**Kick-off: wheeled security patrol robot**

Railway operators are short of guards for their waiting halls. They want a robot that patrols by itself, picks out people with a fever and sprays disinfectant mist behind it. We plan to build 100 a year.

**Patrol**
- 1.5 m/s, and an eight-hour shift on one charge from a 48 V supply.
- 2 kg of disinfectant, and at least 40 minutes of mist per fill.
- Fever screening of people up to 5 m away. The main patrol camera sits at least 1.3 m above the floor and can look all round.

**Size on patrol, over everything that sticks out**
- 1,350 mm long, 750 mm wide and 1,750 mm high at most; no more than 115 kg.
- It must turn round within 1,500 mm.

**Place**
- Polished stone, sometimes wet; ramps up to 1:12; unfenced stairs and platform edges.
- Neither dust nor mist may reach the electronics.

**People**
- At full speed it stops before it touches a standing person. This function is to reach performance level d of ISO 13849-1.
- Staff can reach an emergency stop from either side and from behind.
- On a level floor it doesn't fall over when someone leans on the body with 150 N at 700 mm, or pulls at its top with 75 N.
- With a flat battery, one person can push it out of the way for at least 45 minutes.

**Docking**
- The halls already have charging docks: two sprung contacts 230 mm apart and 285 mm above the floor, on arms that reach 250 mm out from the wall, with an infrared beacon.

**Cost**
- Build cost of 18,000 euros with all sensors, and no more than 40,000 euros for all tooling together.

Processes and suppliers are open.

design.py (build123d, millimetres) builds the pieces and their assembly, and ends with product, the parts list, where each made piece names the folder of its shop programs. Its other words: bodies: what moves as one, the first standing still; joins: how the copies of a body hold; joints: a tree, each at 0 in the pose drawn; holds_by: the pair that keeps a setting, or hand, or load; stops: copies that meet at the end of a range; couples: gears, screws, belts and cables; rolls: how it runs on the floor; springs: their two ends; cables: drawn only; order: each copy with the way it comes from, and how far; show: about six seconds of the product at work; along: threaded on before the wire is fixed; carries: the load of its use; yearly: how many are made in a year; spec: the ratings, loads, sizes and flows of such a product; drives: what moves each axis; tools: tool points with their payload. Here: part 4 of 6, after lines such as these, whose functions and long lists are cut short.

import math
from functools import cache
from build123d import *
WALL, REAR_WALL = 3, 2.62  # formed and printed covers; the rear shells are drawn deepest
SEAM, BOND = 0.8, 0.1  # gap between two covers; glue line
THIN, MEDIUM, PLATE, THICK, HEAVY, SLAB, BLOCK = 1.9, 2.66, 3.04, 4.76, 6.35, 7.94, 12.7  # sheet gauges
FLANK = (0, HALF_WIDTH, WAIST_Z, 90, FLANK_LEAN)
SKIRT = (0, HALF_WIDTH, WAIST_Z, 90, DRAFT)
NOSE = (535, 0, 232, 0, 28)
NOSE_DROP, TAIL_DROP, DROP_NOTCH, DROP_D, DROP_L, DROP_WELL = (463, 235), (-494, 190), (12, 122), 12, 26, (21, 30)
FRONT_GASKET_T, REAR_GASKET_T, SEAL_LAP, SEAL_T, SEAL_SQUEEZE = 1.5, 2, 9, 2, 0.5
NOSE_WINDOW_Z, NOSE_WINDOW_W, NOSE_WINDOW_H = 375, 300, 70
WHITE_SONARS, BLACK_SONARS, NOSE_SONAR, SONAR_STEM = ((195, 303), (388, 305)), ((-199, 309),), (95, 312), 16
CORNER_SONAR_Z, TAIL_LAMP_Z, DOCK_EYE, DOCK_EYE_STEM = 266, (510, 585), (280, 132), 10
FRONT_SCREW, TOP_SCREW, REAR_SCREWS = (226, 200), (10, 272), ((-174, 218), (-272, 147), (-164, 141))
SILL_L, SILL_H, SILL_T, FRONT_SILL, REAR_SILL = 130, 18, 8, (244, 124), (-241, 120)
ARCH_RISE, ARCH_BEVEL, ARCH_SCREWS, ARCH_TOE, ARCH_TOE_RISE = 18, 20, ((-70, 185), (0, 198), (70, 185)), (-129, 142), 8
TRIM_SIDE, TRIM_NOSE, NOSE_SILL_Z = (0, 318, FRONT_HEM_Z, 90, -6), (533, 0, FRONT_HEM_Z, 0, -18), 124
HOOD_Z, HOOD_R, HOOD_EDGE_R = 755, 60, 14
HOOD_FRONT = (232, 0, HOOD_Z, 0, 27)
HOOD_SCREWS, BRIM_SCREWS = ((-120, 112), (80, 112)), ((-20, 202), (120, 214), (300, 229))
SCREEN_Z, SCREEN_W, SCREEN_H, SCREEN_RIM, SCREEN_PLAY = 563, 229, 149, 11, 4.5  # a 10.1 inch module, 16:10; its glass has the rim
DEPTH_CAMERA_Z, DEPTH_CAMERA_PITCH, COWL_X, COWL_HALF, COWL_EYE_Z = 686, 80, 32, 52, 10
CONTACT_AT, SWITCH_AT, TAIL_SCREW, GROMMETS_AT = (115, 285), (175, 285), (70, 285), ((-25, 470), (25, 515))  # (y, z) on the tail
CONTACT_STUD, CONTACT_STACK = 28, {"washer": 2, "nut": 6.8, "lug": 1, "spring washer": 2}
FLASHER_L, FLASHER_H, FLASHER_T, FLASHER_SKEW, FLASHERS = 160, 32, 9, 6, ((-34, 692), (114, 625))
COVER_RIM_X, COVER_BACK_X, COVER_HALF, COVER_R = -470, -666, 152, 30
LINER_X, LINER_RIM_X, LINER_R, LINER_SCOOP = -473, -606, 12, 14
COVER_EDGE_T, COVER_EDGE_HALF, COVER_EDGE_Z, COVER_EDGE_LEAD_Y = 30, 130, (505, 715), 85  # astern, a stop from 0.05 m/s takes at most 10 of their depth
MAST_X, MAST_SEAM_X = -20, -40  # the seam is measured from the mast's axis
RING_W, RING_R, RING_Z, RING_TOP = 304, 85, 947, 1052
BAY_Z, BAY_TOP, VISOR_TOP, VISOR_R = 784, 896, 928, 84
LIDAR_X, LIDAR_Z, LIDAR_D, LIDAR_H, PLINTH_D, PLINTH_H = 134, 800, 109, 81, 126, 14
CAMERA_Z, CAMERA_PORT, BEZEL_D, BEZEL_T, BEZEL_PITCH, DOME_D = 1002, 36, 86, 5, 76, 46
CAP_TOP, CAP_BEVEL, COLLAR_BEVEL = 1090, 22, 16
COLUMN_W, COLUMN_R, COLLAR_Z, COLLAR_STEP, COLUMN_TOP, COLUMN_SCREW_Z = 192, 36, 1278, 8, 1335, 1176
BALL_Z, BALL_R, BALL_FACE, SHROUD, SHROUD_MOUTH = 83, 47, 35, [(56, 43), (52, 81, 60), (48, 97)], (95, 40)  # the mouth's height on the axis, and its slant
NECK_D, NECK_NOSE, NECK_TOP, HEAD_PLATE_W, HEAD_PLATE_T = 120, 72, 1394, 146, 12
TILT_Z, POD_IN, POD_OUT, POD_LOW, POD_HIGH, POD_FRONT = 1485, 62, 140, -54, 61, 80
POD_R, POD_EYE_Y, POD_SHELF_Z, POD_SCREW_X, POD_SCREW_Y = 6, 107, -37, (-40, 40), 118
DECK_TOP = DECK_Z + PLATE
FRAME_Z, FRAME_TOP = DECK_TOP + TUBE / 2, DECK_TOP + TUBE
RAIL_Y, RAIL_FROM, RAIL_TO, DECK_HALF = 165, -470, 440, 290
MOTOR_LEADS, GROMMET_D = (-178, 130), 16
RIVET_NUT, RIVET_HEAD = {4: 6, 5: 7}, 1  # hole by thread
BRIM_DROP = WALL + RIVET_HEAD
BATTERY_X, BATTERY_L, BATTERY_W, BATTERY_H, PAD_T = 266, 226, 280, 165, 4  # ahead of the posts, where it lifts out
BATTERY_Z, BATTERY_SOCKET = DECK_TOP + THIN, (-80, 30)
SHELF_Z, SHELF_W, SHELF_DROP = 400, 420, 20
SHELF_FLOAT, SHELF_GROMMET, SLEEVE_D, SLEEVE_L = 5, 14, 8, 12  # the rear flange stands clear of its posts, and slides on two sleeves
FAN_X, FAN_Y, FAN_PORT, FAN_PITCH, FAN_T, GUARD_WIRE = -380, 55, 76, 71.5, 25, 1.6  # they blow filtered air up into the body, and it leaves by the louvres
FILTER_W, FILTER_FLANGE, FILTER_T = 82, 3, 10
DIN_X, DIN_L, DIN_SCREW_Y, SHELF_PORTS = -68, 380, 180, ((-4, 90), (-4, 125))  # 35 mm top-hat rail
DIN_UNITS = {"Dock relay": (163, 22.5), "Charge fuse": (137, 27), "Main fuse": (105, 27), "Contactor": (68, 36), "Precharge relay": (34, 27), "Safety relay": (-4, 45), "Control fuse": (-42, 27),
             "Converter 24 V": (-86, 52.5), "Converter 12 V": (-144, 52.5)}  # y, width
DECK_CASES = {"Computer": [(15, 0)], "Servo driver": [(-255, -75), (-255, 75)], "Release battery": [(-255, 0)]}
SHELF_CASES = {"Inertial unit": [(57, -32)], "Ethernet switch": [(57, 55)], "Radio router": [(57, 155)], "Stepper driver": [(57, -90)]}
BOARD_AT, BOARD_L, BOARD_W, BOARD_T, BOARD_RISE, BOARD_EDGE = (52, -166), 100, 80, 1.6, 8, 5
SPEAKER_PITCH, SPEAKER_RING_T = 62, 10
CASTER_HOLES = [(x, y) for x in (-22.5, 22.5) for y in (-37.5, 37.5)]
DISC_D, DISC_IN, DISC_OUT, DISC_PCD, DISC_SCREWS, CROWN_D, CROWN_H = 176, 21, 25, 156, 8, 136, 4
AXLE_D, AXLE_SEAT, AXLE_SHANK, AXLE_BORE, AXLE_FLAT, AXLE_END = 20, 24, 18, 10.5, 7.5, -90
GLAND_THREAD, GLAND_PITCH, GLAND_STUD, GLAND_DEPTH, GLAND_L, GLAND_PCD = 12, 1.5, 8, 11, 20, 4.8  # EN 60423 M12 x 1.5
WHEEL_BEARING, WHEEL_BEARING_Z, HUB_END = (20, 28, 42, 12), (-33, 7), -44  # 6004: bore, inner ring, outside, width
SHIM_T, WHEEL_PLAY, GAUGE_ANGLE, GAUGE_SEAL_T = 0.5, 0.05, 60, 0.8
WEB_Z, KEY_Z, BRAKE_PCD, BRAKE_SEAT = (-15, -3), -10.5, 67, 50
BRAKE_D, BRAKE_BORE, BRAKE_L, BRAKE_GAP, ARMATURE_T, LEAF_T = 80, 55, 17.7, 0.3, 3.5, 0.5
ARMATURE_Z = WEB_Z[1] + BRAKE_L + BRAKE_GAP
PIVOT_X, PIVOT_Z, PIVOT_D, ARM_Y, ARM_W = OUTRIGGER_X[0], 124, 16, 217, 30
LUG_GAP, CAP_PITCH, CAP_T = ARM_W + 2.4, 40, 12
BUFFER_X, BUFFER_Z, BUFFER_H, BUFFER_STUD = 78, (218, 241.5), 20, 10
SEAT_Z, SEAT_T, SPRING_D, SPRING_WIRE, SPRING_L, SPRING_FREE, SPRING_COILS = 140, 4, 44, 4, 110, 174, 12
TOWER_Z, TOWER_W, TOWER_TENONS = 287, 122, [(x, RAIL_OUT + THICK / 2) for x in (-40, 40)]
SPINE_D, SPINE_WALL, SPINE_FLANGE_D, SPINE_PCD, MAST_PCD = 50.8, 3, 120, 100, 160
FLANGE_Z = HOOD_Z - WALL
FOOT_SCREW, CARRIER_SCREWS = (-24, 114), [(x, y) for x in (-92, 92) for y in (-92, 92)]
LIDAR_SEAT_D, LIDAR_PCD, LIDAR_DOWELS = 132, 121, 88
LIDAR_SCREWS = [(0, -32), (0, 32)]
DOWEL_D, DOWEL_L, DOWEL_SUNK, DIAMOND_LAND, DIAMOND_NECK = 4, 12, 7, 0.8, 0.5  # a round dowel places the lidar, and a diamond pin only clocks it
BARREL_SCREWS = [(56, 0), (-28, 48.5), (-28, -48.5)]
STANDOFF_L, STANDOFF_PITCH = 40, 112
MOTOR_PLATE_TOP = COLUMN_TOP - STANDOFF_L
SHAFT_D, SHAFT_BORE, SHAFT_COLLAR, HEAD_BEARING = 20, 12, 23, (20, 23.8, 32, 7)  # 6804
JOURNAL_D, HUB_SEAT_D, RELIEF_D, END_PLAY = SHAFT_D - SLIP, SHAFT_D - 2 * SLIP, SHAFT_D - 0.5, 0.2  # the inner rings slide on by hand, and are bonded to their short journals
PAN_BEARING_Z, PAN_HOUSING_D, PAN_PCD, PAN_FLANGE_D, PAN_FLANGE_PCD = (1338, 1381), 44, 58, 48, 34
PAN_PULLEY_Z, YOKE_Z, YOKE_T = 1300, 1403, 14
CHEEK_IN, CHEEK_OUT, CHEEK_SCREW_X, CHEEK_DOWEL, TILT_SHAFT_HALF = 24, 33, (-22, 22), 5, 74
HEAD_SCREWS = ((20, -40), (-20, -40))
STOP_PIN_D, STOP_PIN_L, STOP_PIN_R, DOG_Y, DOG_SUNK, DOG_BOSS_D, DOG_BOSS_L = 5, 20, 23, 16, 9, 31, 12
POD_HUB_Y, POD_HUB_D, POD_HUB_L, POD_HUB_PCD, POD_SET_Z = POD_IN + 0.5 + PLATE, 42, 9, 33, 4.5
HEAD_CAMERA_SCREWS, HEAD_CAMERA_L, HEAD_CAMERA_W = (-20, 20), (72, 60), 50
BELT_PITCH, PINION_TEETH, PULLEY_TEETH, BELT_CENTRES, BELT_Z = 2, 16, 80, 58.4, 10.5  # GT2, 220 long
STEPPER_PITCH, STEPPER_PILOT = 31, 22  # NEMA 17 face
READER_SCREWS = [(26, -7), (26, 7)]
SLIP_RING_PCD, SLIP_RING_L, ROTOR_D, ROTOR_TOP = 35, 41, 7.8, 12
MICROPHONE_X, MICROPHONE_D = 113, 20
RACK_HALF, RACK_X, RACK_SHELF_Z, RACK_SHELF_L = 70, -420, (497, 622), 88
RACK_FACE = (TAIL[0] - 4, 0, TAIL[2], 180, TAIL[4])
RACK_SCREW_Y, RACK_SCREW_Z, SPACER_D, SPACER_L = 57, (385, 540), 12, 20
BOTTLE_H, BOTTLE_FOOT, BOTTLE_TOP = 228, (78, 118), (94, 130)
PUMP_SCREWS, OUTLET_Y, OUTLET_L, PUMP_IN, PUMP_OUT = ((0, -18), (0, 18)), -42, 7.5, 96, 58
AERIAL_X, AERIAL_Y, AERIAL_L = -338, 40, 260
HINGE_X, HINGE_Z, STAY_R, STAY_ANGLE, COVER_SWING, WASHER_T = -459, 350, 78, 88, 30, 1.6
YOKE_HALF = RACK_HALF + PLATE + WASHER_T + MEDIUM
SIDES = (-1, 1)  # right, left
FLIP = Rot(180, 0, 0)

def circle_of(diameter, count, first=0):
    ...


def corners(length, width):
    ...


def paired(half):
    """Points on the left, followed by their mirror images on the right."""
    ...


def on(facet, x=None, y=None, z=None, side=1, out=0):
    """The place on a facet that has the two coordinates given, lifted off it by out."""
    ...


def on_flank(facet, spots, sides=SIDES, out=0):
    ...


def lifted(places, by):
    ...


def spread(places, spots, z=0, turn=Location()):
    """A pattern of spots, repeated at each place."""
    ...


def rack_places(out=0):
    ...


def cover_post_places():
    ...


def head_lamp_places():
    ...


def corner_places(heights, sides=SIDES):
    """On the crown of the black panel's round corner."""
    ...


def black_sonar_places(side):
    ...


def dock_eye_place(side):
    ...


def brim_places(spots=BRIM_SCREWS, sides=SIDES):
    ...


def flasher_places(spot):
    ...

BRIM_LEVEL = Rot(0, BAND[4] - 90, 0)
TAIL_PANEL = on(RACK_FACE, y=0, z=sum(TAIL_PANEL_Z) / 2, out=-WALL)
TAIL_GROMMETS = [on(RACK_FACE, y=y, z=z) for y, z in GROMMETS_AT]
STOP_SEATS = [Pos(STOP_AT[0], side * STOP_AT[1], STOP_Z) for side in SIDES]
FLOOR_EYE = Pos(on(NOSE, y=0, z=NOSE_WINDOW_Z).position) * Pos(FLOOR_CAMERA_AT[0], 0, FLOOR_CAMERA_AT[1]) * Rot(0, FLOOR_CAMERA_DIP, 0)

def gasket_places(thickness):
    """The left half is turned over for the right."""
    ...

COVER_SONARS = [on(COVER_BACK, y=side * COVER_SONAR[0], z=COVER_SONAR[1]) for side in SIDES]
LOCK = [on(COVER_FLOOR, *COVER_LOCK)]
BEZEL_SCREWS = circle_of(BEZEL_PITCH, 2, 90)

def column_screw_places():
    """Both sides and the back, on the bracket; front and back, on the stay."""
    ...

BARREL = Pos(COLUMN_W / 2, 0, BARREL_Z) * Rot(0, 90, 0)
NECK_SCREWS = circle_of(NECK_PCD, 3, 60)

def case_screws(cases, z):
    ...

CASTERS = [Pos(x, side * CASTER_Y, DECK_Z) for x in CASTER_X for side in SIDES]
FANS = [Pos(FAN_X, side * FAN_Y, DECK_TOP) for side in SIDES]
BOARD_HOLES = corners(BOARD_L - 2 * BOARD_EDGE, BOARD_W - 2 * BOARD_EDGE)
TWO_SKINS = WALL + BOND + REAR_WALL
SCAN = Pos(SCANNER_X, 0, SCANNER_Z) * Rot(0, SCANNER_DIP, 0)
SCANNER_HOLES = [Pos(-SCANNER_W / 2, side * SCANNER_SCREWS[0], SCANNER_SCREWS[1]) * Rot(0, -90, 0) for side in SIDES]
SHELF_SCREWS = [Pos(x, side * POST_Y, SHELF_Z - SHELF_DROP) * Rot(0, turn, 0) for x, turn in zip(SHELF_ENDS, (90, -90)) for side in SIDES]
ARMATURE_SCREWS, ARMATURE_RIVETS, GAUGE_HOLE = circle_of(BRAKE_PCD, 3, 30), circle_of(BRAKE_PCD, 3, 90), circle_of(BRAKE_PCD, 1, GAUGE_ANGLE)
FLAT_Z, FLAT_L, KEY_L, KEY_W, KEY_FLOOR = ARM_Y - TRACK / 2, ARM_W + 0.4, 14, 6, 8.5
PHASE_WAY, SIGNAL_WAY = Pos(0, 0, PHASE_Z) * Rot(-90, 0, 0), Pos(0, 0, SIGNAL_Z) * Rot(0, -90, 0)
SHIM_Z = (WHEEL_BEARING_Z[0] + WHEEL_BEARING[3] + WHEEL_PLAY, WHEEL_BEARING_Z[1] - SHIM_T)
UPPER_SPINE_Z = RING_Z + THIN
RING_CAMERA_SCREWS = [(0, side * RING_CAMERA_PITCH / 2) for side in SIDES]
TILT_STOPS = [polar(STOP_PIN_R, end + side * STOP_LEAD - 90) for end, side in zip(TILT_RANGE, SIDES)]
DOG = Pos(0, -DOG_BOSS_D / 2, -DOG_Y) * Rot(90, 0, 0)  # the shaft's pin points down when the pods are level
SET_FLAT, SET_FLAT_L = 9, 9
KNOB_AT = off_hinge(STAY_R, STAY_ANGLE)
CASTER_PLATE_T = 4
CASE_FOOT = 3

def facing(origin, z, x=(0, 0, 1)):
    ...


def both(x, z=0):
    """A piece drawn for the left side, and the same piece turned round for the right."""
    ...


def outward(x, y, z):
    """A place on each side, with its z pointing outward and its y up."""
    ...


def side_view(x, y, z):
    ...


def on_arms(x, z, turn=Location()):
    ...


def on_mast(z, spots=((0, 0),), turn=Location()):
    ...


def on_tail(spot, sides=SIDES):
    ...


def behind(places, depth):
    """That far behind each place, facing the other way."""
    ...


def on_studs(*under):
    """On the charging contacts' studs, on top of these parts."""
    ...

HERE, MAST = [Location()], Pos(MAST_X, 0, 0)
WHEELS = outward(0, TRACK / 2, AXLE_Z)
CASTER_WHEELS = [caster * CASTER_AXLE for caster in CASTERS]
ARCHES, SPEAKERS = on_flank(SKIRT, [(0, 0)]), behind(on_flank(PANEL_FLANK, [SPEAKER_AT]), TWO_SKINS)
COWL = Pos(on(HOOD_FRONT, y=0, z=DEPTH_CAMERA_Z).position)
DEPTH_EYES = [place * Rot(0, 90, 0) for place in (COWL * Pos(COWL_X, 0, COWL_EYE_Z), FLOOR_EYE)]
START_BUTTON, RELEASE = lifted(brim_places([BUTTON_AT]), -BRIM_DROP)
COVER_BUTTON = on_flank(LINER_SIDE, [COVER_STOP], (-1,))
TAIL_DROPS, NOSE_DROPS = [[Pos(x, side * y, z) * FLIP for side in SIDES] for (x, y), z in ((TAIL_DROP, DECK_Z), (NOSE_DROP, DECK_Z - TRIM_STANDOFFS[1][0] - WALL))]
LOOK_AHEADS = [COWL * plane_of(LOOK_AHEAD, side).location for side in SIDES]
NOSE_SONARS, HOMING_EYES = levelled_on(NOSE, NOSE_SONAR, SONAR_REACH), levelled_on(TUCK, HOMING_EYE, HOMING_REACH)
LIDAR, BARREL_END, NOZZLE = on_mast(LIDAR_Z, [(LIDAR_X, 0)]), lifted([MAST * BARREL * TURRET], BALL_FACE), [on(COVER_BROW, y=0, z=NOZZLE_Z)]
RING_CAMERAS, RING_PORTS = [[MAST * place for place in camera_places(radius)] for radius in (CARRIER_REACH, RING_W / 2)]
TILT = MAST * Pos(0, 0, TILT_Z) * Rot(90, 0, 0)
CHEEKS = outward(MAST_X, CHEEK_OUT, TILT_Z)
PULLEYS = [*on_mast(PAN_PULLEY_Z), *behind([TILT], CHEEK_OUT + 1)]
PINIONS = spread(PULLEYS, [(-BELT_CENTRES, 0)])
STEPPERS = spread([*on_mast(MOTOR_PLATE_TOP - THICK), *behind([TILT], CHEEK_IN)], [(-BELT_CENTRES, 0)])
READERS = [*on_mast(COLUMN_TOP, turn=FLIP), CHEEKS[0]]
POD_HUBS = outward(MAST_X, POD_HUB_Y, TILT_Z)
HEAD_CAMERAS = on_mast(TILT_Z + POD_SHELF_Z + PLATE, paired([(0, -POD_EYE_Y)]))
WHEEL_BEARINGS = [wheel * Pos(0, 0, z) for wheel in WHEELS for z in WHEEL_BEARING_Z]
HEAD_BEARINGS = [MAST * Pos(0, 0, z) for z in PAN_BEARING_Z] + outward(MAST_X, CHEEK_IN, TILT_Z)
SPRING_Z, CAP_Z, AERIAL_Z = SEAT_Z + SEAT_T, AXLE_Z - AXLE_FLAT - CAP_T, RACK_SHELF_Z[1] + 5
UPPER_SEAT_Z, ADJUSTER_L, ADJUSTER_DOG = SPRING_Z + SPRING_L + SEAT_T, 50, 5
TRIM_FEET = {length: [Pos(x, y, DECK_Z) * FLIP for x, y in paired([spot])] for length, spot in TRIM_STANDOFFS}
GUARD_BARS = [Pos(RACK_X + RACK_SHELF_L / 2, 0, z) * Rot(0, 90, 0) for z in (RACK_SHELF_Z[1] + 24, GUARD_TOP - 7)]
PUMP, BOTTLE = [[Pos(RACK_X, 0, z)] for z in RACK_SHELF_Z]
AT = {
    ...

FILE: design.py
    # Casters
    "Caster plate": CASTERS,
    "Caster fork": CASTERS,
    "Caster rocker": CASTERS,
    "Caster axle": CASTER_WHEELS,
    "Caster wheel": CASTER_WHEELS,
    "Caster tread": CASTER_WHEELS,
    "Caster screw": spread(CASTERS, CASTER_HOLES, -CASTER_PLATE_T, FLIP),
    # Hub motors
    "Axle": WHEELS,
    "Key": [wheel * facing((0, -KEY_FLOOR, KEY_Z), (0, -1, 0)) for wheel in WHEELS],
    "Wheel shim": [wheel * Pos(0, 0, z) for wheel in WHEELS for z in SHIM_Z],
    "Axle gland": lifted(WHEELS, AXLE_END),
    "Lead bush": lifted([wheel * way for wheel in WHEELS for way in (PHASE_WAY, SIGNAL_WAY)], AXLE_BORE / 2) + spread([TILT], [(0, -SHAFT_BORE / 2)], 0, Rot(90, 0, 0)),
    "Stator carrier": WHEELS,
    "Stator": WHEELS,
    "Windings": WHEELS,
    "Brake magnet": lifted(WHEELS, WEB_Z[1]),
    "Brake screw": spread(WHEELS, circle_of(BRAKE_PCD, 3, 30), WEB_Z[0], FLIP),
    "Wheel reader": spread(WHEELS, [(-25, 0)], WEB_Z[0], FLIP),
    "Hub": WHEELS,
    "Wheel code ring": lifted(WHEELS, -DISC_IN),
    "Magnet ring": WHEELS,
    "Lip seal": lifted(WHEELS, HUB_END),
    "Wheel bearing inner": WHEEL_BEARINGS,
    "Wheel bearing outer": WHEEL_BEARINGS,
    "Tyre": WHEELS,
    "Wheel disc": WHEELS,
    "Brake armature": lifted(WHEELS, ARMATURE_Z),

    "Brake spring": lifted(WHEELS, ARMATURE_Z + ARMATURE_T),
    "Armature screw": spread(WHEELS, ARMATURE_SCREWS, ARMATURE_Z + ARMATURE_T, FLIP),
    "Disc screw": spread(WHEELS, circle_of(DISC_PCD, DISC_SCREWS, 22.5), DISC_OUT),
    "Gauge washer": spread(WHEELS, GAUGE_HOLE, DISC_OUT + CROWN_H),
    "Gauge screw": spread(WHEELS, GAUGE_HOLE, DISC_OUT + CROWN_H + GAUGE_SEAL_T),
    # Suspension
    "Suspension arm": side_view(0, ARM_Y, 0),
    "Axle cap": on_arms(0, CAP_Z),
    "Cap screw": spread(on_arms(0, CAP_Z, FLIP), circle_of(CAP_PITCH, 2)),
    "Pivot bush": [place * turn * Pos(0, 0, ARM_W / 2) for place in side_view(PIVOT_X, ARM_Y, PIVOT_Z) for turn in (Location(), FLIP)],
    "Pivot screw": outward(PIVOT_X, ARM_Y - LUG_GAP / 2, PIVOT_Z),
    "Lower buffer": on_arms(BUFFER_X, BUFFER_Z[0], FLIP),
    "Upper buffer": on_arms(BUFFER_X, BUFFER_Z[1]),
    "Spring seat": on_arms(0, SEAT_Z) + on_arms(0, UPPER_SEAT_Z, FLIP),
    "Seat screw": on_arms(0, SPRING_Z + 6),
    "Spring": on_arms(0, SPRING_Z),
    "Adjuster": on_arms(0, UPPER_SEAT_Z + ADJUSTER_L - ADJUSTER_DOG),
    "Adjuster nut": on_arms(0, TOWER_Z, FLIP),
    # Supply and controls
    "Battery": [Pos(BATTERY_X, 0, BATTERY_Z)],
    "Battery pad": [Pos(BATTERY_X, 0, BATTERY_Z + BATTERY_H)],
    "Battery strap": [Pos(BATTERY_X, 0, 0)],
    "Strap screw": [Pos(BATTERY_X, side * RAIL_Y, FRAME_TOP + RIVET_HEAD + THIN) for side in SIDES],
    "Shelf": HERE,
    "Shelf screw": lifted(SHELF_SCREWS[2:], PLATE + 1),
    "Shelf grommet": lifted(SHELF_SCREWS[:2], SHELF_FLOAT + PLATE),
    "Shelf sleeve": SHELF_SCREWS[:2],
    "Shelf washer": lifted(SHELF_SCREWS[:2], SLEEVE_L) + lifted(SHELF_SCREWS[2:], PLATE),
    "Sleeve screw": lifted(SHELF_SCREWS[:2], SLEEVE_L + 1),
    "Computer": [Pos(x, y, DECK_TOP + RIVET_HEAD) for x, y in DECK_CASES["Computer"]],
    "Servo driver": [Pos(x, y, DECK_TOP + RIVET_HEAD) for x, y in DECK_CASES["Servo driver"]],
    "Release battery": [Pos(x, y, DECK_TOP + RIVET_HEAD) for x, y in DECK_CASES["Release battery"]],
    "Inertial unit": [Pos(x, y, SHELF_Z + RIVET_HEAD) for x, y in SHELF_CASES["Inertial unit"]],
    "Ethernet switch": [Pos(x, y, SHELF_Z + RIVET_HEAD) for x, y in SHELF_CASES["Ethernet switch"]],
    "Radio router": [Pos(x, y, SHELF_Z + RIVET_HEAD) for x, y in SHELF_CASES["Radio router"]],
    "Stepper driver": [Pos(x, y, SHELF_Z + RIVET_HEAD) for x, y in SHELF_CASES["Stepper driver"]],
    "Deck rivet nut": case_screws(DECK_CASES, DECK_TOP),
    "Shelf rivet nut": case_screws(SHELF_CASES, SHELF_Z),
    "Deck case screw": case_screws(DECK_CASES, DECK_TOP + RIVET_HEAD + CASE_FOOT),
    "Shelf case screw": case_screws(SHELF_CASES, SHELF_Z + RIVET_HEAD + CASE_FOOT),
    "DIN rail": [Pos(DIN_X, 0, SHELF_Z)],
    "Rail screw": [Pos(DIN_X, side * DIN_SCREW_Y, SHELF_Z + 1) for side in SIDES],
    "Rail nut": [Pos(DIN_X, side * DIN_SCREW_Y, SHELF_Z - PLATE) * FLIP for side in SIDES],
    "Dock relay": [Pos(DIN_X, DIN_UNITS["Dock relay"][0], SHELF_Z)],
    "Charge fuse": [Pos(DIN_X, DIN_UNITS["Charge fuse"][0], SHELF_Z)],
    "Main fuse": [Pos(DIN_X, DIN_UNITS["Main fuse"][0], SHELF_Z)],
    "Contactor": [Pos(DIN_X, DIN_UNITS["Contactor"][0], SHELF_Z)],
    "Precharge relay": [Pos(DIN_X, DIN_UNITS["Precharge relay"][0], SHELF_Z)],
    "Safety relay": [Pos(DIN_X, DIN_UNITS["Safety relay"][0], SHELF_Z)],
    "Control fuse": [Pos(DIN_X, DIN_UNITS["Control fuse"][0], SHELF_Z)],
    "Converter 24 V": [Pos(DIN_X, DIN_UNITS["Converter 24 V"][0], SHELF_Z)],
    "Converter 12 V": [Pos(DIN_X, DIN_UNITS["Converter 12 V"][0], SHELF_Z)],
    "Board standoff": spread([Pos(*BOARD_AT, SHELF_Z)], BOARD_HOLES),
    "Output board": [Pos(*BOARD_AT, SHELF_Z + BOARD_RISE)],
    "Board screw": spread([Pos(*BOARD_AT, SHELF_Z)], BOARD_HOLES, BOARD_RISE + BOARD_T),
    "Fan": FANS,
    "Fan guard": lifted(FANS, FAN_T),
    "Filter frame": behind(FANS, PLATE),
    "Filter mat": behind(FANS, PLATE),
    "Fan screw": spread(FANS, corners(FAN_PITCH, FAN_PITCH), FAN_T + GUARD_WIRE),
    "Fan nut": spread(FANS, corners(FAN_PITCH, FAN_PITCH), -PLATE - FILTER_FLANGE, FLIP),
    "Drop sensor": TAIL_DROPS + NOSE_DROPS,
    "Floor sensor": LOOK_AHEADS,
    "Drop sensor nut": behind(TAIL_DROPS, PLATE) + behind(NOSE_DROPS + LOOK_AHEADS, WALL),
    "Safety scanner": [SCAN],
    "Scanner screw": lifted([SCAN * hole for hole in SCANNER_HOLES], PLATE),
    "Deck grommet": [Pos(x, y, DECK_TOP) for x, y in paired([MOTOR_LEADS])] + [Pos(x, y, SHELF_Z) for x, y in SHELF_PORTS],
    # Body shells and what they carry
    "Short standoff": TRIM_FEET[30],
    "Long standoff": TRIM_FEET[40],
    "Standoff nut": behind(sum(TRIM_FEET.values(), []), PLATE),
    "Front trim": HERE,
    "Trim screw": [place for length, feet in TRIM_FEET.items() for place in lifted(feet, length + WALL)],
    "Right rear shell": HERE,
    "Left rear shell": HERE,
    "Right side panel": HERE,
    "Left side panel": HERE,
    "Tail lamp": behind(corner_places(TAIL_LAMP_Z), 0.6),
    "Right tail lens": HERE,
    "Left tail lens": HERE,
    "Black sonar": black_sonar_places(-1) + black_sonar_places(1),
    "Dock eye": [dock_eye_place(side) for side in SIDES] + HOMING_EYES,
    "Dock eye seat": HOMING_EYES,
    "Speaker ring": SPEAKERS,
    "Speaker": lifted(SPEAKERS, SPEAKER_RING_T),
    "Speaker screw": spread(SPEAKERS, corners(SPEAKER_PITCH, SPEAKER_PITCH), SPEAKER_RING_T + 1.5),
    "Charging contact": on_tail(CONTACT_AT),
    "Contact washer": on_studs(),
    "Contact nut": on_studs("washer"),
    "Contact lug": on_studs("washer", "nut"),
    "Lug washer": on_studs("washer", "nut", "lug"),
    "Lug nut": on_studs(*CONTACT_STACK),
    "Isolator": on_tail(SWITCH_AT, (-1,)),
    "Charge socket": on_tail(SWITCH_AT, (1,)),
    "Tail nut": behind(on_tail(SWITCH_AT), TWO_SKINS),
    "Rear shell screw": on_flank(SKIRT, REAR_SCREWS),
    "Tail screw": on_tail(TAIL_SCREW),
    "Front shell": HERE,
    "Right nose liner": HERE,
    "Left nose liner": HERE,
    "Nose window": [on(NOSE, y=0, z=NOSE_WINDOW_Z)],
    "Floor camera shroud": [FLOOR_EYE],
    "Head lamp": behind(head_lamp_places(), 0.6),
    "Right head lens": HERE,
    "Left head lens": HERE,
    "White sonar": on_flank(FLANK, WHITE_SONARS) + NOSE_SONARS,
    "Sonar seat": NOSE_SONARS,
    "Wheel arch": ARCHES[:1],
    "Left wheel arch": ARCHES[1:],
    "Arch screw": spread(ARCHES, ARCH_SCREWS, -WALL, FLIP),
    "Arch toe screw": on_flank(SKIRT, [ARCH_TOE], out=ARCH_TOE_RISE),
    "Front shell screw": on_flank(SKIRT, [FRONT_SCREW]) + on_flank(FLANK, [TOP_SCREW]),
    "Front brim nut": lifted(brim_places(BRIM_SCREWS[1:]), -BRIM_DROP),
    "Rear brim nut": lifted(brim_places(BRIM_SCREWS[:1]), -BRIM_DROP),
    "Right rear bumper": HERE,
    "Left rear bumper": HERE,
    "Front bumper": HERE,
    "Sill": on_flank(SKIRT, [REAR_SILL]) + on_flank(TRIM_SIDE, [FRONT_SILL]) + [on(TRIM_NOSE, y=0, z=NOSE_SILL_Z)],
    "Right seam seal": HERE,
    "Left seam seal": HERE,
    "Lower tail seal": HERE,
    "Upper tail seal": HERE,
    "Hood": [BRIM_LEVEL.inverse()],
    "Front gasket": gasket_places(FRONT_GASKET_T),
    "Rear gasket": gasket_places(REAR_GASKET_T),
    "Screen": [on(HOOD_FRONT, y=0, z=SCREEN_Z)],
    "Depth camera cowl": [COWL],
    "Depth camera": lifted(DEPTH_EYES, -WALL),
    "Depth camera screw": spread(DEPTH_EYES, circle_of(DEPTH_CAMERA_PITCH, 2, 90)),
    "Strobe": [place for spot in FLASHERS for place in flasher_places(spot)],
    "Red flasher lens": flasher_places(FLASHERS[0]),
    "Blue flasher lens": flasher_places(FLASHERS[1]),
    "Start button": [START_BUTTON],
    "Stop button": COVER_BUTTON,
    "Right stop seat": STOP_SEATS[:1],
    "Left stop seat": STOP_SEATS[1:],
    "Hood stop button": STOP_SEATS,
    "Brake release": [RELEASE],
    "Button nut": behind([START_BUTTON, RELEASE, *STOP_SEATS, *COVER_BUTTON, *LOCK], WALL),
    "Brim screw": brim_places(),
    "Hood screw": [Pos(x, y, HOOD_Z) for x, y in paired(HOOD_SCREWS)],
    # Mast
    "Mast flange": on_mast(FLANGE_Z),
    "Lower spine": on_mast(FLANGE_Z + 1),
    "Spine flange": on_mast(RING_Z - SLAB) + on_mast(UPPER_SPINE_Z, turn=Rot(0, 0, 45)),
    "Mast screw": on_mast(FLANGE_Z + SLAB, circle_of(MAST_PCD, 6, 30)),
    "Lidar seat": LIDAR,
    "Lidar dowel": spread(LIDAR, [(LIDAR_DOWELS / 2, 0)], -DOWEL_SUNK),
    "Lidar diamond pin": spread(LIDAR, [(-LIDAR_DOWELS / 2, 0)], -DOWEL_SUNK),
    "Lidar": LIDAR,
    "Lidar band": LIDAR,
    "Lidar screw": spread(LIDAR, LIDAR_SCREWS, -8, FLIP),
    "Lidar seat screw": spread(LIDAR, circle_of(LIDAR_PCD, 4, 45), FLANGE_Z + SLAB + 5 - LIDAR_Z),
    "Mast foot": [MAST],
    "Lidar plinth": on_mast(BAY_Z, [(LIDAR_X, 0)]),
    "Foot screw": on_mast(BAY_Z, paired([FOOT_SCREW])),
    "Lidar housing": [MAST],
    "Mast back": [MAST],
    "Camera carrier": [MAST],
    "Carrier screw": on_mast(UPPER_SPINE_Z, CARRIER_SCREWS),
    "Ring camera": RING_CAMERAS,
    "Ring camera screw": spread(RING_CAMERAS, RING_CAMERA_SCREWS, -THIN, FLIP),
    "Ring window": both(MAST_X),
    "Lens bezel": RING_PORTS,
    "Bezel screw": spread(RING_PORTS, BEZEL_SCREWS, BEZEL_T),
    "Bezel nut": spread(RING_PORTS, BEZEL_SCREWS, -WALL, FLIP),
    "Dome": RING_PORTS,
    "Upper spine": on_mast(UPPER_SPINE_Z + 1),
    "Column bracket": [MAST],
    "Column stay": [MAST],
    "Pan motor plate": on_mast(MOTOR_PLATE_TOP - THICK),
    "Spine screw": on_mast(UPPER_SPINE_Z + SLAB, circle_of(SPINE_PCD, 4, 45)),
    "Column front": [MAST],
    "Column back": [MAST],
    "Column screw": [MAST * place for place in column_screw_places()],
    "Microphone": on_mast(CAP_TOP, [(MICROPHONE_X, 0)]),
    "Barrel": [MAST * BARREL],
    "Barrel screw": spread([MAST * BARREL], BARREL_SCREWS, -WALL, FLIP),
    "Thermal core": lifted(BARREL_END, -BALL_FACE),
    "Barrel face": BARREL_END,
    # Pan and tilt head
    "Head standoff": on_mast(MOTOR_PLATE_TOP, corners(STANDOFF_PITCH, STANDOFF_PITCH)),
    "Standoff screw": on_mast(MOTOR_PLATE_TOP - THICK, corners(STANDOFF_PITCH, STANDOFF_PITCH), FLIP),
    "Stepper": STEPPERS,
    "Stepper shaft": STEPPERS,
    "Pan motor screw": spread(STEPPERS[:1], corners(STEPPER_PITCH, STEPPER_PITCH), THICK),
    "Tilt motor screw": spread(STEPPERS[1:], corners(STEPPER_PITCH, STEPPER_PITCH), CHEEK_OUT - CHEEK_IN),
    "Pinion": PINIONS,
    "Pinion screw": spread(PINIONS, [(6, 0)], 3, Rot(0, 90, 0)),
    "Pulley": PULLEYS,
    "Pulley screw": spread(PULLEYS, [(HUB_SEAT_D / 2 + 6, 0)], 3, Rot(0, 90, 0)),
    "Belt": lifted(PULLEYS, BELT_Z),
    "Slip ring": on_mast(MOTOR_PLATE_TOP),
    "Slip ring rotor": on_mast(MOTOR_PLATE_TOP),
    "Rotor sleeve": on_mast(PAN_PULLEY_Z),
    "Slip ring screw": on_mast(MOTOR_PLATE_TOP + 2.5, circle_of(SLIP_RING_PCD, 3)),
    "Head plate": on_mast(COLUMN_TOP),
    "Head plate screw": on_mast(COLUMN_TOP + HEAD_PLATE_T, corners(STANDOFF_PITCH, STANDOFF_PITCH)),
    "Pan housing": on_mast(COLUMN_TOP + HEAD_PLATE_T),
    "Housing screw": on_mast(COLUMN_TOP + HEAD_PLATE_T + 6, circle_of(PAN_PCD, 4, 45)),
    "Head bearing inner": HEAD_BEARINGS,
    "Head bearing outer": HEAD_BEARINGS,
    "Neck": [MAST],
    "Neck screw": on_mast(COLUMN_TOP, NECK_SCREWS, FLIP),
    "Pan shaft": on_mast(YOKE_Z),
    "V ring": on_mast(NECK_TOP),
    "Circlip": on_mast(PAN_BEARING_Z[0] - END_PLAY, turn=FLIP),
    "Head code ring": lifted(READERS, 1),
    "Head reader": READERS,
    "Reader screw": spread(READERS, READER_SCREWS, 10),
    "Tilt base": on_mast(YOKE_Z),
    "Tilt base screw": on_mast(YOKE_Z + YOKE_T, circle_of(PAN_FLANGE_PCD, 4, 45)),
    "Cheek dowel": outward(MAST_X, CHEEK_IN - 6, YOKE_Z + YOKE_T / 2),
    "Encoder cheek": lifted([TILT], CHEEK_IN),
    "Motor cheek": lifted([TILT], -CHEEK_OUT),
    "Cheek screw": spread(CHEEKS, [(x, YOKE_Z + YOKE_T / 2 - TILT_Z) for x in CHEEK_SCREW_X]),
    "Tilt shaft": [TILT],
    "Tilt stop pin": spread([TILT], TILT_STOPS, -CHEEK_OUT) + lifted([TILT * DOG], -DOG_SUNK),
    "Right head shell": [MAST],
    "Left head shell": [MAST],
    "Head shell screw": spread(CHEEKS, HEAD_SCREWS, 4),
    "Pod plate": both(MAST_X, TILT_Z),
    "Pod hub": POD_HUBS,
    "Pod hub screw": spread(POD_HUBS, circle_of(POD_HUB_PCD, 4, 45), POD_HUB_L),
    "Pod set screw": spread(POD_HUBS, [(0, SET_FLAT + 10)], POD_SET_Z, Rot(-90, 0, 0)),
    "Zoom camera": HEAD_CAMERAS[:1],
    "Night camera": HEAD_CAMERAS[1:],
    "Head camera screw": spread(HEAD_CAMERAS, [(x, 0) for x in HEAD_CAMERA_SCREWS], -PLATE, FLIP),
    "Right pod cover": on_mast(TILT_Z),
    "Left pod cover": on_mast(TILT_Z),
    "Pod window": on_mast(TILT_Z, paired([(POD_FRONT, -POD_EYE_Y)]), Rot(0, -90, 0)),
    "Pod cover screw": on_mast(TILT_Z + POD_LOW, paired([(x, -POD_SCREW_Y) for x in POD_SCREW_X]), FLIP),
    # Sprayer and rear cover
    "Tail panel": [TAIL_PANEL],
    "Grommet": TAIL_GROMMETS,
    "Rack spacer": rack_places(-SPACER_L),
    "Rack side": side_view(0, RACK_HALF + PLATE / 2, 0),
    "Rack shelf": PUMP + BOTTLE,
    "Rack foot": [on(RACK_FACE, y=0, z=z) for z in RACK_SCREW_Z],
    "Aerial bar": [Pos(AERIAL_X, 0, AERIAL_Z - HEAVY) * Rot(0, 0, 90)],
    "Guard bar": GUARD_BARS,
    "Rack screw": rack_places(PLATE),
    "Aerial": [Pos(AERIAL_X, side * AERIAL_Y, AERIAL_Z) for side in SIDES],
    "Rack grommet": spread(PUMP, [(0, OUTLET_Y)]),
    "Pump": PUMP,
    "Pump screw": spread(PUMP, PUMP_SCREWS, -THIN, FLIP),
    "Bottle socket": spread(BOTTLE, [(0, OUTLET_Y)]),
    "Socket nut": spread(BOTTLE, [(0, OUTLET_Y)], -THIN, FLIP),
    "Bottle": BOTTLE,
    "Bottle lid": lifted(BOTTLE, BOTTLE_H),
    "Level switch": spread(GUARD_BARS[:1], [(0, 15)], 0, FLIP),
    "Cover skin": HERE,
    "Cover sonar": COVER_SONARS,
    "Cover edge": [Pos(-BOND, 0, z) for z in COVER_EDGE_Z],
    "Cover lock": LOCK,
    "Nozzle": NOZZLE,
    "Nozzle nut": behind(NOZZLE, WALL),
    "Cover post": lifted(cover_post_places(), COVER_BACK_X + WALL + BOND - LINER_X),
    "Post insert": lifted(cover_post_places(), -WALL),
    "Cover liner": HERE,
    "Cover yoke": HERE,
    "Yoke screw": lifted(cover_post_places(), MEDIUM),
    "Hinge washer": outward(HINGE_X, RACK_HALF + PLATE, HINGE_Z),
    "Thin hinge washer": outward(HINGE_X, YOKE_HALF, HINGE_Z),
    "Hinge screw": outward(HINGE_X, RACK_HALF + PLATE, HINGE_Z),
    "Hinge nut": behind(outward(HINGE_X, RACK_HALF, HINGE_Z), 0),
    "Friction washer": outward(KNOB_AT[0], RACK_HALF + PLATE, KNOB_AT[1]),
    "Clamp bolt": behind(outward(KNOB_AT[0], RACK_HALF, KNOB_AT[1]), 0),
    "Star knob": outward(KNOB_AT[0], YOKE_HALF, KNOB_AT[1]),
}


# ---- What the pieces are
COARSE = {3: 0.5, 4: 0.7, 5: 0.8, 6: 1, 8: 1.25, 10: 1.5, 12: 1.75}


def made(material, finish, folder=None):
    return {"material": material, "finish": finish, "folder": folder}


def bought(name, grams, finish, material, threads=()):
    return {"bought": name, "grams": grams, "finish": finish, "material": material, **({"threads": threads} if threads else {})}


def tapped(d, mouth, end, spots=((0, 0),), pitch=None):
    return [{"male": False, "d": d, "pitch": pitch or COARSE[d], "from": [x, y, mouth], "to": [x, y, end]} for x, y in spots]


def stud(d, root, tip, pitch=None):
    return [{**tapped(d, root, tip, pitch=pitch)[0], "male": True}]


def radial_thread(outer, inner):
    return [{"male": False, "d": 3, "pitch": COARSE[3], "from": [outer, 0, 3], "to": [inner, 0, 3]}]


WHITE, BLACK, GREY, ZINC, RUBBER, ALLOY = "#f1efe8 paint", "#131315 paint", "#b9bcc0 plastic", "zinc steel", "black rubber", "aluminium 6061-T6"
STEEL, SHEET = made("mild steel S235", BLACK), made("aluminium 5052-H32", "aluminium")
BARE, ANODISED = made(ALLOY, "aluminium"), made(ALLOY, "anodised aluminium")
WHITE_PETG, BLACK_PETG = made("PETG", WHITE), made("PETG", BLACK)
WHITE_ABS, BLACK_ABS, TINTED = made("ABS", WHITE), made("ABS", BLACK), made("acrylic", "#08090f plastic")
CASTER = "sprung swivel castor, top plate 96 x 68, 90 x 30 polyurethane, 60 kg"
HUB_MOTOR = "frameless outer-rotor torque motor 146 x 26, 27 slots, 30 poles, 48 V 180 W, 7.5 N m rated, 18 N m peak"
BRAKE = "permanent-magnet power-off brake 80 mm, 24 V 8 W, 12 N m, armature on a riveted leaf spring"
STEPPER = "stepper motor NEMA 17 x 40, 24 V drive, 1.5 A, 0.42 N m"
SLIP_RING = "capsule slip ring 22 mm, 24 ways of 2 A with two Ethernet channels"
CONTAINER = "2 litre container with vented clip-on lid, strainer and self-sealing spigot"
FEVER_CAMERA = "fever-screening turret network camera, thermal 384 x 288 and visible 4 MP, ball in a friction mount, 12 V 6 W"
SCANNER = "16-line lidar 109 x 81, 12 V 9 W"
AIR_FILTER = "air filter cassette 80 mm with a washable IP54 mat"
BUFFER = bought("rubber stop buffer 20 x 20, M6 x 10 stud", 12, RUBBER, "rubber NR", stud(6, 0, -BUFFER_STUD))
SMALL_RIVET_NUT = bought("steel rivet nut M4, as set", 1.4, ZINC, "steel", tapped(4, RIVET_HEAD, -8.7))
CAMERA_FEET = tapped(4, 0, 7, [(x, 0) for x in HEAD_CAMERA_SCREWS])

PIECES = {
    # Welded frame
    "Deck": STEEL,
    "Rail": STEEL,
    "Cross tube": STEEL,
    "Rear outrigger": STEEL,
    "Front outrigger": STEEL,
    "Rear tab": STEEL,
    "Front tab": STEEL,
    "Post": STEEL,
    "Lower stay": STEEL,
    "Upper stay": STEEL,
    "Tail plate": STEEL,
    "Mast plate": STEEL,
    "Inner lug": STEEL,
    "Outer lug": STEEL,
    "Spring tower": STEEL,
    "Shell bracket": STEEL,
    "Tail bracket": STEEL,
    "Scanner bracket": STEEL,
    "Battery tray": STEEL,
    "Caster pad": STEEL,
    "Frame rivet nut": bought("steel rivet nut M5, as set", 2, ZINC, "steel", tapped(5, RIVET_HEAD, -9.8)),
    # Casters
    "Caster plate": bought(CASTER, 300, ZINC, "steel"),
    "Caster fork": bought(CASTER, 330, ZINC, "steel"),
    "Caster rocker": bought(CASTER, 180, "black plastic", "PA6-GF30"),
    "Caster axle": bought(CASTER, 35, ZINC, "steel"),
    "Caster wheel": bought(CASTER, 130, "black plastic", "PA6"),
    "Caster tread": bought(CASTER, 70, "#b9ab8a rubber", "TPU"),
    "Caster screw": {"bought": "ISO4762 M8x16"},
    # Hub motors
    "Axle": made("steel C45", "blackened steel"),
    "Key": bought("parallel key DIN 6885 A 6 x 6 x 14", 4, "steel", "steel C45"),
    "Wheel shim": bought("shim ring 20 x 28 x 0.5, steel, DIN 988", 1.2, "steel", "steel"),
    "Axle gland": bought("cable gland M12 x 1.5, IP68, with a five-hole sealing insert", 12, "nickel", "brass", stud(GLAND_THREAD, 0, GLAND_STUD, GLAND_PITCH)),
    "Lead bush": bought("nylon cable bush 8.4 x 7.4 x 6", 0.1, "white plastic", "PA6"),
    "Stator carrier": BARE,
    "Stator": bought(HUB_MOTOR, 850, "#55585c paint", "electrical steel"),
    "Windings": bought(HUB_MOTOR, 380, "copper", "copper"),
    "Brake magnet": bought(BRAKE, 330, "blackened steel", "steel", tapped(4, 0, 10, circle_of(BRAKE_PCD, 3, 30))),
    "Brake screw": {"bought": "ISO4762 M4x20"},
    "Wheel reader": bought("magnetic encoder read head 5 V, 4096 pulses", 2, "green plastic", "FR4"),
    "Hub": ANODISED,
    "Wheel code ring": bought("multipole magnet ring 56 x 44 x 1, self-adhesive", 4, "#3a332e plastic", "ferrite"),
    "Magnet ring": bought(HUB_MOTOR, 600, "steel", "steel"),
    "Lip seal": bought("rotary shaft seal 20 x 35 x 7, type A, nbr", 8, RUBBER, "rubber NBR"),
    "Wheel bearing inner": {"bought": "BEARING 6004"},
    "Wheel bearing outer": {"bought": "BEARING 6004"},
    "Tyre": bought("solid rubber tyre 220 x 50 for a 170 rim, 110 kg", 800, RUBBER, "rubber NR"),
    "Wheel disc": made(ALLOY, "#d9d8d2 paint"),
    "Brake armature": bought(BRAKE, 75, "steel", "steel"),
    "Brake spring": {**bought(BRAKE, 9, "blackened steel", "spring steel"), "flexible": True},
    "Armature screw": {"bought": "ISO7380 M3x6"},
    "Disc screw": {"bought": "ISO7380 M4x12", "finish": "blackened steel"},
    "Gauge washer": {"bought": "NYLON M4"},
    "Gauge screw": {"bought": "ISO7380 M4x8", "finish": ZINC},
    # Suspension
    "Suspension arm": made(ALLOY, "black anodised aluminium"),
    "Axle cap": made(ALLOY, "black anodised aluminium"),
    "Cap screw": {"bought": "ISO4762 M8x25"},  # tightened evenly to 12 N m and no more: the cap bears only on the hollow axle's flat
    "Pivot bush": bought("flanged composite bush 16 x 18 x 12, flange 24", 6, "bronze", "steel"),
    "Pivot screw": bought("shoulder screw 16 x 40, M12, ISO 7379, 12.9", 108, "blackened steel", "alloy steel 12.9", stud(12, 0, -18)),
    "Lower buffer": BUFFER,
    "Upper buffer": BUFFER,
    "Spring seat": BARE,
    "Seat screw": {"bought": "ISO4762 M6x20"},
    "Spring": made("spring steel", "#b3261e paint"),
    "Adjuster": bought("set screw with dog point ISO 4028 M10 x 50", 24, "blackened steel", "steel", stud(10, 0, ADJUSTER_DOG - ADJUSTER_L)),
    "Adjuster nut": {"bought": "ISO4032 M10"},
    # Supply and controls
    "Battery": bought("lithium battery pack 48 V 40 Ah, 60 A, of 13 x 8 cells 21700, with protection board and thermistor", 13000, "#27457a paint", "steel"),
    "Battery pad": made("foam", "black foam"),
    "Battery strap": SHEET,
    "Strap screw": {"bought": "ISO4762 M5x16"},
    "Shelf": SHEET,
    "Shelf screw": {"bought": "ISO4762 M5x16"},
    "Shelf grommet": bought("rubber grommet, 8 bore, for a 14 hole in 3 mm", 1.2, RUBBER, "rubber EPDM"),
    "Shelf sleeve": bought("spacer sleeve 8 x 5.3 x 12, steel", 2.6, ZINC, "steel"),
    "Shelf washer": {"bought": "ISO7089 M5"},
    "Sleeve screw": {"bought": "ISO4762 M5x25"},
    "Computer": bought("fanless navigation computer 24 V 45 W with CAN, RS-485, digital inputs, audio amplifier and a separate supply input for its sensor ports", 2300, "#30343a paint", "aluminium"),
    "Servo driver": bought("servo driver 48 V, 10 A rated, 25 A peak, CAN, with two-channel safe torque off, encoder output and a separately fed brake output", 450, "#30343a paint", "aluminium"),
    "Release battery": bought("NiMH standby battery pack 24 V 0.8 Ah with its own trickle charger, thermistor and 2 A fuse", 320, "black plastic", "ABS"),
    "Inertial unit": bought("inertial measuring unit 12 V 0.5 W, RS-485", 70, "#c2571a paint", "aluminium"),
    "Ethernet switch": bought("Ethernet hub, 12 ports with power feed, 12 V 5 W", 280, "#30343a paint", "steel"),
    "Radio router": bought("4G and Wi-Fi router 12 V 5 W", 230, "#30343a paint", "steel"),
    "Stepper driver": bought("two-axis microstepping driver 24 V, 2 x 2 A, CAN, with encoder inputs", 160, "#30343a paint", "aluminium"),
    "Deck rivet nut": SMALL_RIVET_NUT,
    "Shelf rivet nut": SMALL_RIVET_NUT,
    "Deck case screw": {"bought": "ISO4762 M4x12"},
    "Shelf case screw": {"bought": "ISO4762 M4x12"},
    "DIN rail": bought("top-hat rail EN 60715 35 x 7.5, 380 long", 125, ZINC, "steel"),
    "Rail screw": {"bought": "ISO7380 M4x10"},
    "Rail nut": {"bought": "ISO10511 M4"},
    "Dock relay": bought("two-pole DC relay 60 V 20 A, normally open, with mirror contact, coil 24 V 1 W, for top-hat rail", 130, GREY, "PA6"),
    "Charge fuse": bought("fuse holder with 16 A 80 V DC fuse and return link, for top-hat rail", 110, GREY, "PA6"),
    "Main fuse": bought("fuse holder with 40 A 80 V DC fuse and return link, for top-hat rail", 110, GREY, "PA6"),
    "Contactor": bought("DC contactor 48 V 63 A with mirror contact, coil 24 V 2 W, for top-hat rail", 260, GREY, "PA6"),
    "Precharge relay": bought("precharge relay with 47 ohm resistor, coil 24 V, for top-hat rail", 90, GREY, "PA6"),
    "Safety relay": bought("programmable safety relay 24 V 3 W, 32 inputs, 10 outputs of 2 A with timers, speed monitor and contactor feedback, for top-hat rail", 240, "yellow plastic", "PA6"),

    "Control fuse": bought("fuse holder with 10 A 80 V DC fuse and return link, for top-hat rail", 110, GREY, "PA6"),
    "Converter 24 V": bought("DC converter 48 V to 24 V 10 A, each output fused, for top-hat rail", 380, GREY, "PC"),
    "Converter 12 V": bought("DC converter 48 V to 12 V 10 A, each output fused, for top-hat rail", 300, GREY, "PC"),
    "Board standoff": bought("brass pillar M3 x 8 with stud", 2, "brass", "brass", stud(3, 0, -6) + tapped(3, BOARD_RISE, 1.5)),
    "Output board": made("FR4", "green plastic"),
    "Board screw": {"bought": "ISO4762 M3x6"},
    "Fan": bought("fan 80 x 25, 24 V 2 W", 85, "black plastic", "PBT"),
    "Fan guard": bought("wire finger guard 80 mm", 14, "chrome", "steel"),
    "Filter frame": bought(AIR_FILTER, 13, "black plastic", "PP"),
    "Filter mat": bought(AIR_FILTER, 2, "black foam", "foam"),
    "Fan screw": {"bought": "ISO4762 M4x40"},
    "Fan nut": {"bought": "ISO10511 M4"},
    "Drop sensor": bought("optical time-of-flight distance sensor M12 x 1, 24 V 0.3 W, on only while it sees the floor", 20, "nickel", "brass", stud(DROP_D, 0, -DROP_L, 1)),
    "Floor sensor": bought("laser time-of-flight distance sensor M12 x 1, class 1, range 2 m, 24 V 0.5 W, on only while it sees the floor", 20, "nickel", "brass", stud(DROP_D, 0, -DROP_L, 1)),
    "Drop sensor nut": bought("panel nut M12 x 1", 3, "nickel", "brass", tapped(DROP_D, 0, 4, pitch=1)),
    "Safety scanner": bought("safety laser scanner 80 x 80 x 95, type 3, PL d, 3 m field, switched fields, two safe outputs, 24 V 4 W", 500, "black plastic", "aluminium",
                             [{**tapped(5, 0, 0)[0], "from": list(hole.position), "to": list((hole * Pos(0, 0, -11)).position)} for hole in SCANNER_HOLES]),
    "Scanner screw": {"bought": "ISO4762 M5x12"},
    "Deck grommet": bought("rubber grommet, 10 bore, for a 16 hole in 3 mm", 1.5, RUBBER, "rubber EPDM"),
    # Body shells and what they carry
    "Short standoff": bought("brass pillar M4 x 30 with stud", 10, "brass", "brass", stud(4, 0, -8) + tapped(4, 30, 18)),
    "Long standoff": bought("brass pillar M4 x 40 with stud", 14, "brass", "brass", stud(4, 0, -8) + tapped(4, 40, 28)),
    "Standoff nut": {"bought": "ISO4032 M4"},
    "Front trim": BLACK_ABS,
    "Trim screw": {"bought": "ISO7380 M4x10", "finish": "blackened steel"},
    "Right rear shell": WHITE_ABS,
    "Left rear shell": WHITE_ABS,
    "Right side panel": BLACK_ABS,
    "Left side panel": BLACK_ABS,
    "Tail lamp": bought("red LED marker lamp, 19 mm, 24 V 0.5 W", 8, "red plastic", "PC"),
    "Right tail lens": made("acrylic", "#b0141c plastic"),
    "Left tail lens": made("acrylic", "#b0141c plastic"),
    "Black sonar": bought("twin ultrasonic sensor 12 V 0.2 W, RS-485, black", 18, "#1c1c1e plastic", "ABS"),
    "Dock eye": bought("infrared docking receiver 12 V 0.1 W", 4, "black plastic", "PC"),
    "Dock eye seat": WHITE_ABS,
    "Speaker ring": made("ABS", "black plastic"),
    "Speaker": bought("loudspeaker 78 mm, 8 ohm 5 W", 210, "black paint", "steel"),
    "Speaker screw": {"bought": "TAPPING 3.5x9.5"},
    "Charging contact": {**made("brass C360", "nickel"), "threads": stud(8, -3, -CONTACT_STUD)},
    "Contact washer": bought("large washer 8.4 x 24 x 2, ISO 7093", 6, ZINC, "steel"),
    "Contact nut": {"bought": "ISO4032 M8"},
    "Contact lug": bought("crimp ring terminal M8 for 2.5 mm2, tinned", 2, "nickel", "copper"),
    "Lug washer": bought("conical spring washer 8.4 x 18 x 2, DIN 6796, pressed flat", 3, ZINC, "spring steel"),
    "Lug nut": {"bought": "ISO4032 M8"},
    "Isolator": bought("two-pole isolator switch 60 V DC 40 A, 22 mm", 90, "red plastic", "PA6", stud(22, 0, -16, 1)),
    "Charge socket": bought("touch-proof charging socket with cap and pilot contact, 60 V 15 A, 22 mm", 35, "black plastic", "PA6", stud(22, 0, -16, 1)),
    "Tail nut": bought("panel nut M22 x 1", 3, "black plastic", "PA6", tapped(22, 0, 5, pitch=1)),
    "Rear shell screw": {"bought": "ISO7380 M4x8", "finish": ZINC},
    "Tail screw": {"bought": "ISO7380 M4x10", "finish": "blackened steel"},
    "Front shell": WHITE_ABS,
    "Right nose liner": made("PA12", WHITE),
    "Left nose liner": made("PA12", WHITE),
    "Nose window": TINTED,  # an infrared-passing grade
    "Floor camera shroud": made("ABS", "black plastic"),
    "Head lamp": bought("white LED lamp, 19 mm, 24 V 1 W", 8, "white plastic", "PC"),
    "Right head lens": made("acrylic", "#55565a plastic"),
    "Left head lens": made("acrylic", "#55565a plastic"),
    "White sonar": bought("twin ultrasonic sensor 12 V 0.2 W, RS-485, white", 18, "#e4e2dc plastic", "ABS"),
    "Sonar seat": WHITE_ABS,
    "Wheel arch": BLACK_PETG,
    "Left wheel arch": BLACK_PETG,
    "Arch screw": {"bought": "TAPPING 3.5x13"},
    "Arch toe screw": {"bought": "ISO7380 M4x16", "finish": ZINC},
    "Front shell screw": {"bought": "ISO7380 M4x8", "finish": ZINC},
    "Front brim nut": SMALL_RIVET_NUT,
    "Rear brim nut": {**SMALL_RIVET_NUT, "bought": "steel blind nut M4 with a 1.4 head, as set"},
    "Right rear bumper": bought("pressure-sensitive safety edge 28 x 14, bent for the right corner", 190, RUBBER, "rubber EPDM"),
    "Left rear bumper": bought("pressure-sensitive safety edge 28 x 14, bent for the left corner", 190, RUBBER, "rubber EPDM"),
    "Front bumper": bought("pressure-sensitive safety edge 28 x 14, bent for the nose", 370, RUBBER, "rubber EPDM"),
    "Sill": bought("self-adhesive rubbing strip 130 x 18 x 8", 20, RUBBER, "rubber EPDM"),
    "Right seam seal": bought("self-adhesive EPDM lip strip 18 x 2, 500 long", 22, RUBBER, "rubber EPDM"),
    "Left seam seal": bought("self-adhesive EPDM lip strip 18 x 2, 500 long", 22, RUBBER, "rubber EPDM"),
    "Lower tail seal": bought("self-adhesive EPDM lip strip 18 x 2, 255 long", 11, RUBBER, "rubber EPDM"),
    "Upper tail seal": bought("self-adhesive EPDM lip strip 18 x 2, 265 long", 12, RUBBER, "rubber EPDM"),
    "Hood": BLACK_ABS,
    "Front gasket": made("foam", "black foam"),
    "Rear gasket": made("foam", "black foam"),
    "Screen": bought("10.1 inch touch screen 12 V 5 W with bonded cover glass", 620, "#0c0e14 plastic", "glass"),
    "Depth camera cowl": BLACK_ABS,
    "Depth camera": bought("stereo depth camera, USB 5 V 2 W", 72, "#8d9096 paint", "aluminium", tapped(3, 0, -7, circle_of(DEPTH_CAMERA_PITCH, 2, 90))),
    "Depth camera screw": {"bought": "ISO7380 M3x8", "finish": "blackened steel"},
    "Strobe": bought("six-LED strobe strip 24 V 1.5 W, self-adhesive", 22, "white plastic", "PC"),
    "Red flasher lens": made("PETG", "#4a0d12 plastic", "flasher_lens"),
    "Blue flasher lens": made("PETG", "#101c52 plastic", "flasher_lens"),
    "Start button": bought("lit push button 16 mm, 24 V 2 A, start and reset", 14, "steel", "stainless steel", stud(16, 0, -12, 1)),
    "Stop button": bought("emergency stop button 16 mm, two opening contacts, 24 V 2 A", 20, "red plastic", "PA6", stud(16, 0, -12, 1)),
    "Right stop seat": made("PA12", BLACK),
    "Left stop seat": made("PA12", BLACK),
    "Hood stop button": bought("emergency stop button 16 mm, 30 mm head, twist release, two opening contacts, 24 V 2 A", 24, "red plastic", "PA6", stud(16, 0, -12, 1)),
    "Brake release": bought("key switch 16 mm, 24 V 2 A, one closing and one opening contact", 22, "chrome", "zinc", stud(16, 0, -12, 1)),
    "Button nut": bought("panel nut M16 x 1", 3, "nickel", "brass", tapped(16, 0, 4, pitch=1)),
    "Brim screw": {"bought": "ISO7380 M4x12", "finish": ZINC},
    "Hood screw": {"bought": "ISO7380 M4x8"},
    # Mast
    "Mast flange": BARE,
    "Lower spine": BARE,
    "Spine flange": BARE,
    "Mast screw": {"bought": "ISO4762 M6x16"},
    "Lidar seat": ANODISED,
    "Lidar dowel": {"bought": "ISO2338 4x12"},
    "Lidar diamond pin": bought("diamond locating pin 4 x 12, lands 0.8, p6 shank 7 long, hardened", 1, "steel", "steel"),
    "Lidar": bought(SCANNER, 800, "aluminium", "aluminium", tapped(5, 0, 10, LIDAR_SCREWS)),
    "Lidar band": bought(SCANNER, 70, "#0d2a5e plastic", "PC"),
    "Lidar screw": {"bought": "ISO4762 M5x16"},
    "Lidar seat screw": {"bought": "ISO4762 M4x12"},
    "Mast foot": WHITE_PETG,
    "Lidar plinth": WHITE_PETG,
    "Foot screw": {"bought": "ISO7380 M4x40"},
    "Lidar housing": WHITE_PETG,
    "Mast back": WHITE_PETG,
    "Camera carrier": SHEET,
    "Carrier screw": {"bought": "TAPPING 3.5x13"},
    "Ring camera": bought("wide-angle network camera module 38 x 38, 12 V 2 W", 55, "#23232b plastic", "aluminium", tapped(3, 0, 8, RING_CAMERA_SCREWS)),
    "Ring camera screw": {"bought": "ISO4762 M3x8"},
    "Ring window": TINTED,
    "Lens bezel": BLACK_PETG,
    "Bezel screw": {"bought": "ISO7380 M3x14", "finish": ZINC},
    "Bezel nut": {"bought": "ISO10511 M3"},
    "Dome": bought("clear camera dome 46 mm", 5, "clear", "acrylic"),
    "Upper spine": BARE,
    "Column bracket": SHEET,
    "Column stay": SHEET,
    "Pan motor plate": BARE,
    "Spine screw": {"bought": "ISO4762 M5x16"},
    "Column front": WHITE_PETG,
    "Column back": WHITE_PETG,
    "Column screw": {"bought": "ISO7380 M4x12", "finish": ZINC},  # with a nylon locking patch
    "Microphone": bought("panel microphone 20 mm, 12 V 0.1 W", 10, "black plastic", "ABS"),
    "Barrel": bought(FEVER_CAMERA, 440, WHITE, "aluminium", tapped(4, 0, 10, BARREL_SCREWS)),
    "Barrel screw": {"bought": "ISO7380 M4x10"},
    "Thermal core": bought(FEVER_CAMERA, 480, WHITE, "aluminium"),
    "Barrel face": bought(FEVER_CAMERA, 20, "#08090f plastic", "glass"),
    # Pan and tilt head
    "Head standoff": bought("brass pillar M4 x 40, tapped through", 11, "brass", "brass", tapped(4, 0, STANDOFF_L)),
    "Standoff screw": {"bought": "ISO4762 M4x12"},
    "Stepper": bought(STEPPER, 285, "#2a2a2c paint", "steel", tapped(3, 0, -4.5, corners(STEPPER_PITCH, STEPPER_PITCH))),
    "Stepper shaft": bought(STEPPER, 5, "steel", "steel"),
    "Pan motor screw": {"bought": "ISO4762 M3x8"},
    "Tilt motor screw": {"bought": "ISO4762 M3x12"},
    "Pinion": bought("timing pulley GT2, 16 teeth, bore 5", 5, "aluminium", "aluminium", radial_thread(6.5, 2.5)),
    "Pinion screw": {"bought": "ISO4026 M3x4"},
    "Pulley": bought("timing pulley GT2, 80 teeth, bore 20", 50, "aluminium", "aluminium", radial_thread(16, 10)),
    "Pulley screw": {"bought": "ISO4026 M3x6"},
    "Belt": bought("timing belt GT2, 220 x 6", 3, RUBBER, "rubber CR"),
    "Slip ring": bought(SLIP_RING, 30, "black plastic", "PC"),
    "Slip ring rotor": bought(SLIP_RING, 0.5, "black plastic", "PC"),
    "Rotor sleeve": bought("silicone sleeve 7.5 x 12.5 x 8", 0.8, "red rubber", "silicone rubber"),
    "Slip ring screw": {"bought": "ISO7380 M3x6"},
    "Head plate": made(ALLOY, WHITE),
    "Head plate screw": {"bought": "ISO7380 M4x20"},
    "Pan housing": BARE,
    "Housing screw": {"bought": "ISO4762 M4x16"},
    "Head bearing inner": {"bought": "BEARING 6804"},
    "Head bearing outer": {"bought": "BEARING 6804"},
    "Neck": WHITE_PETG,
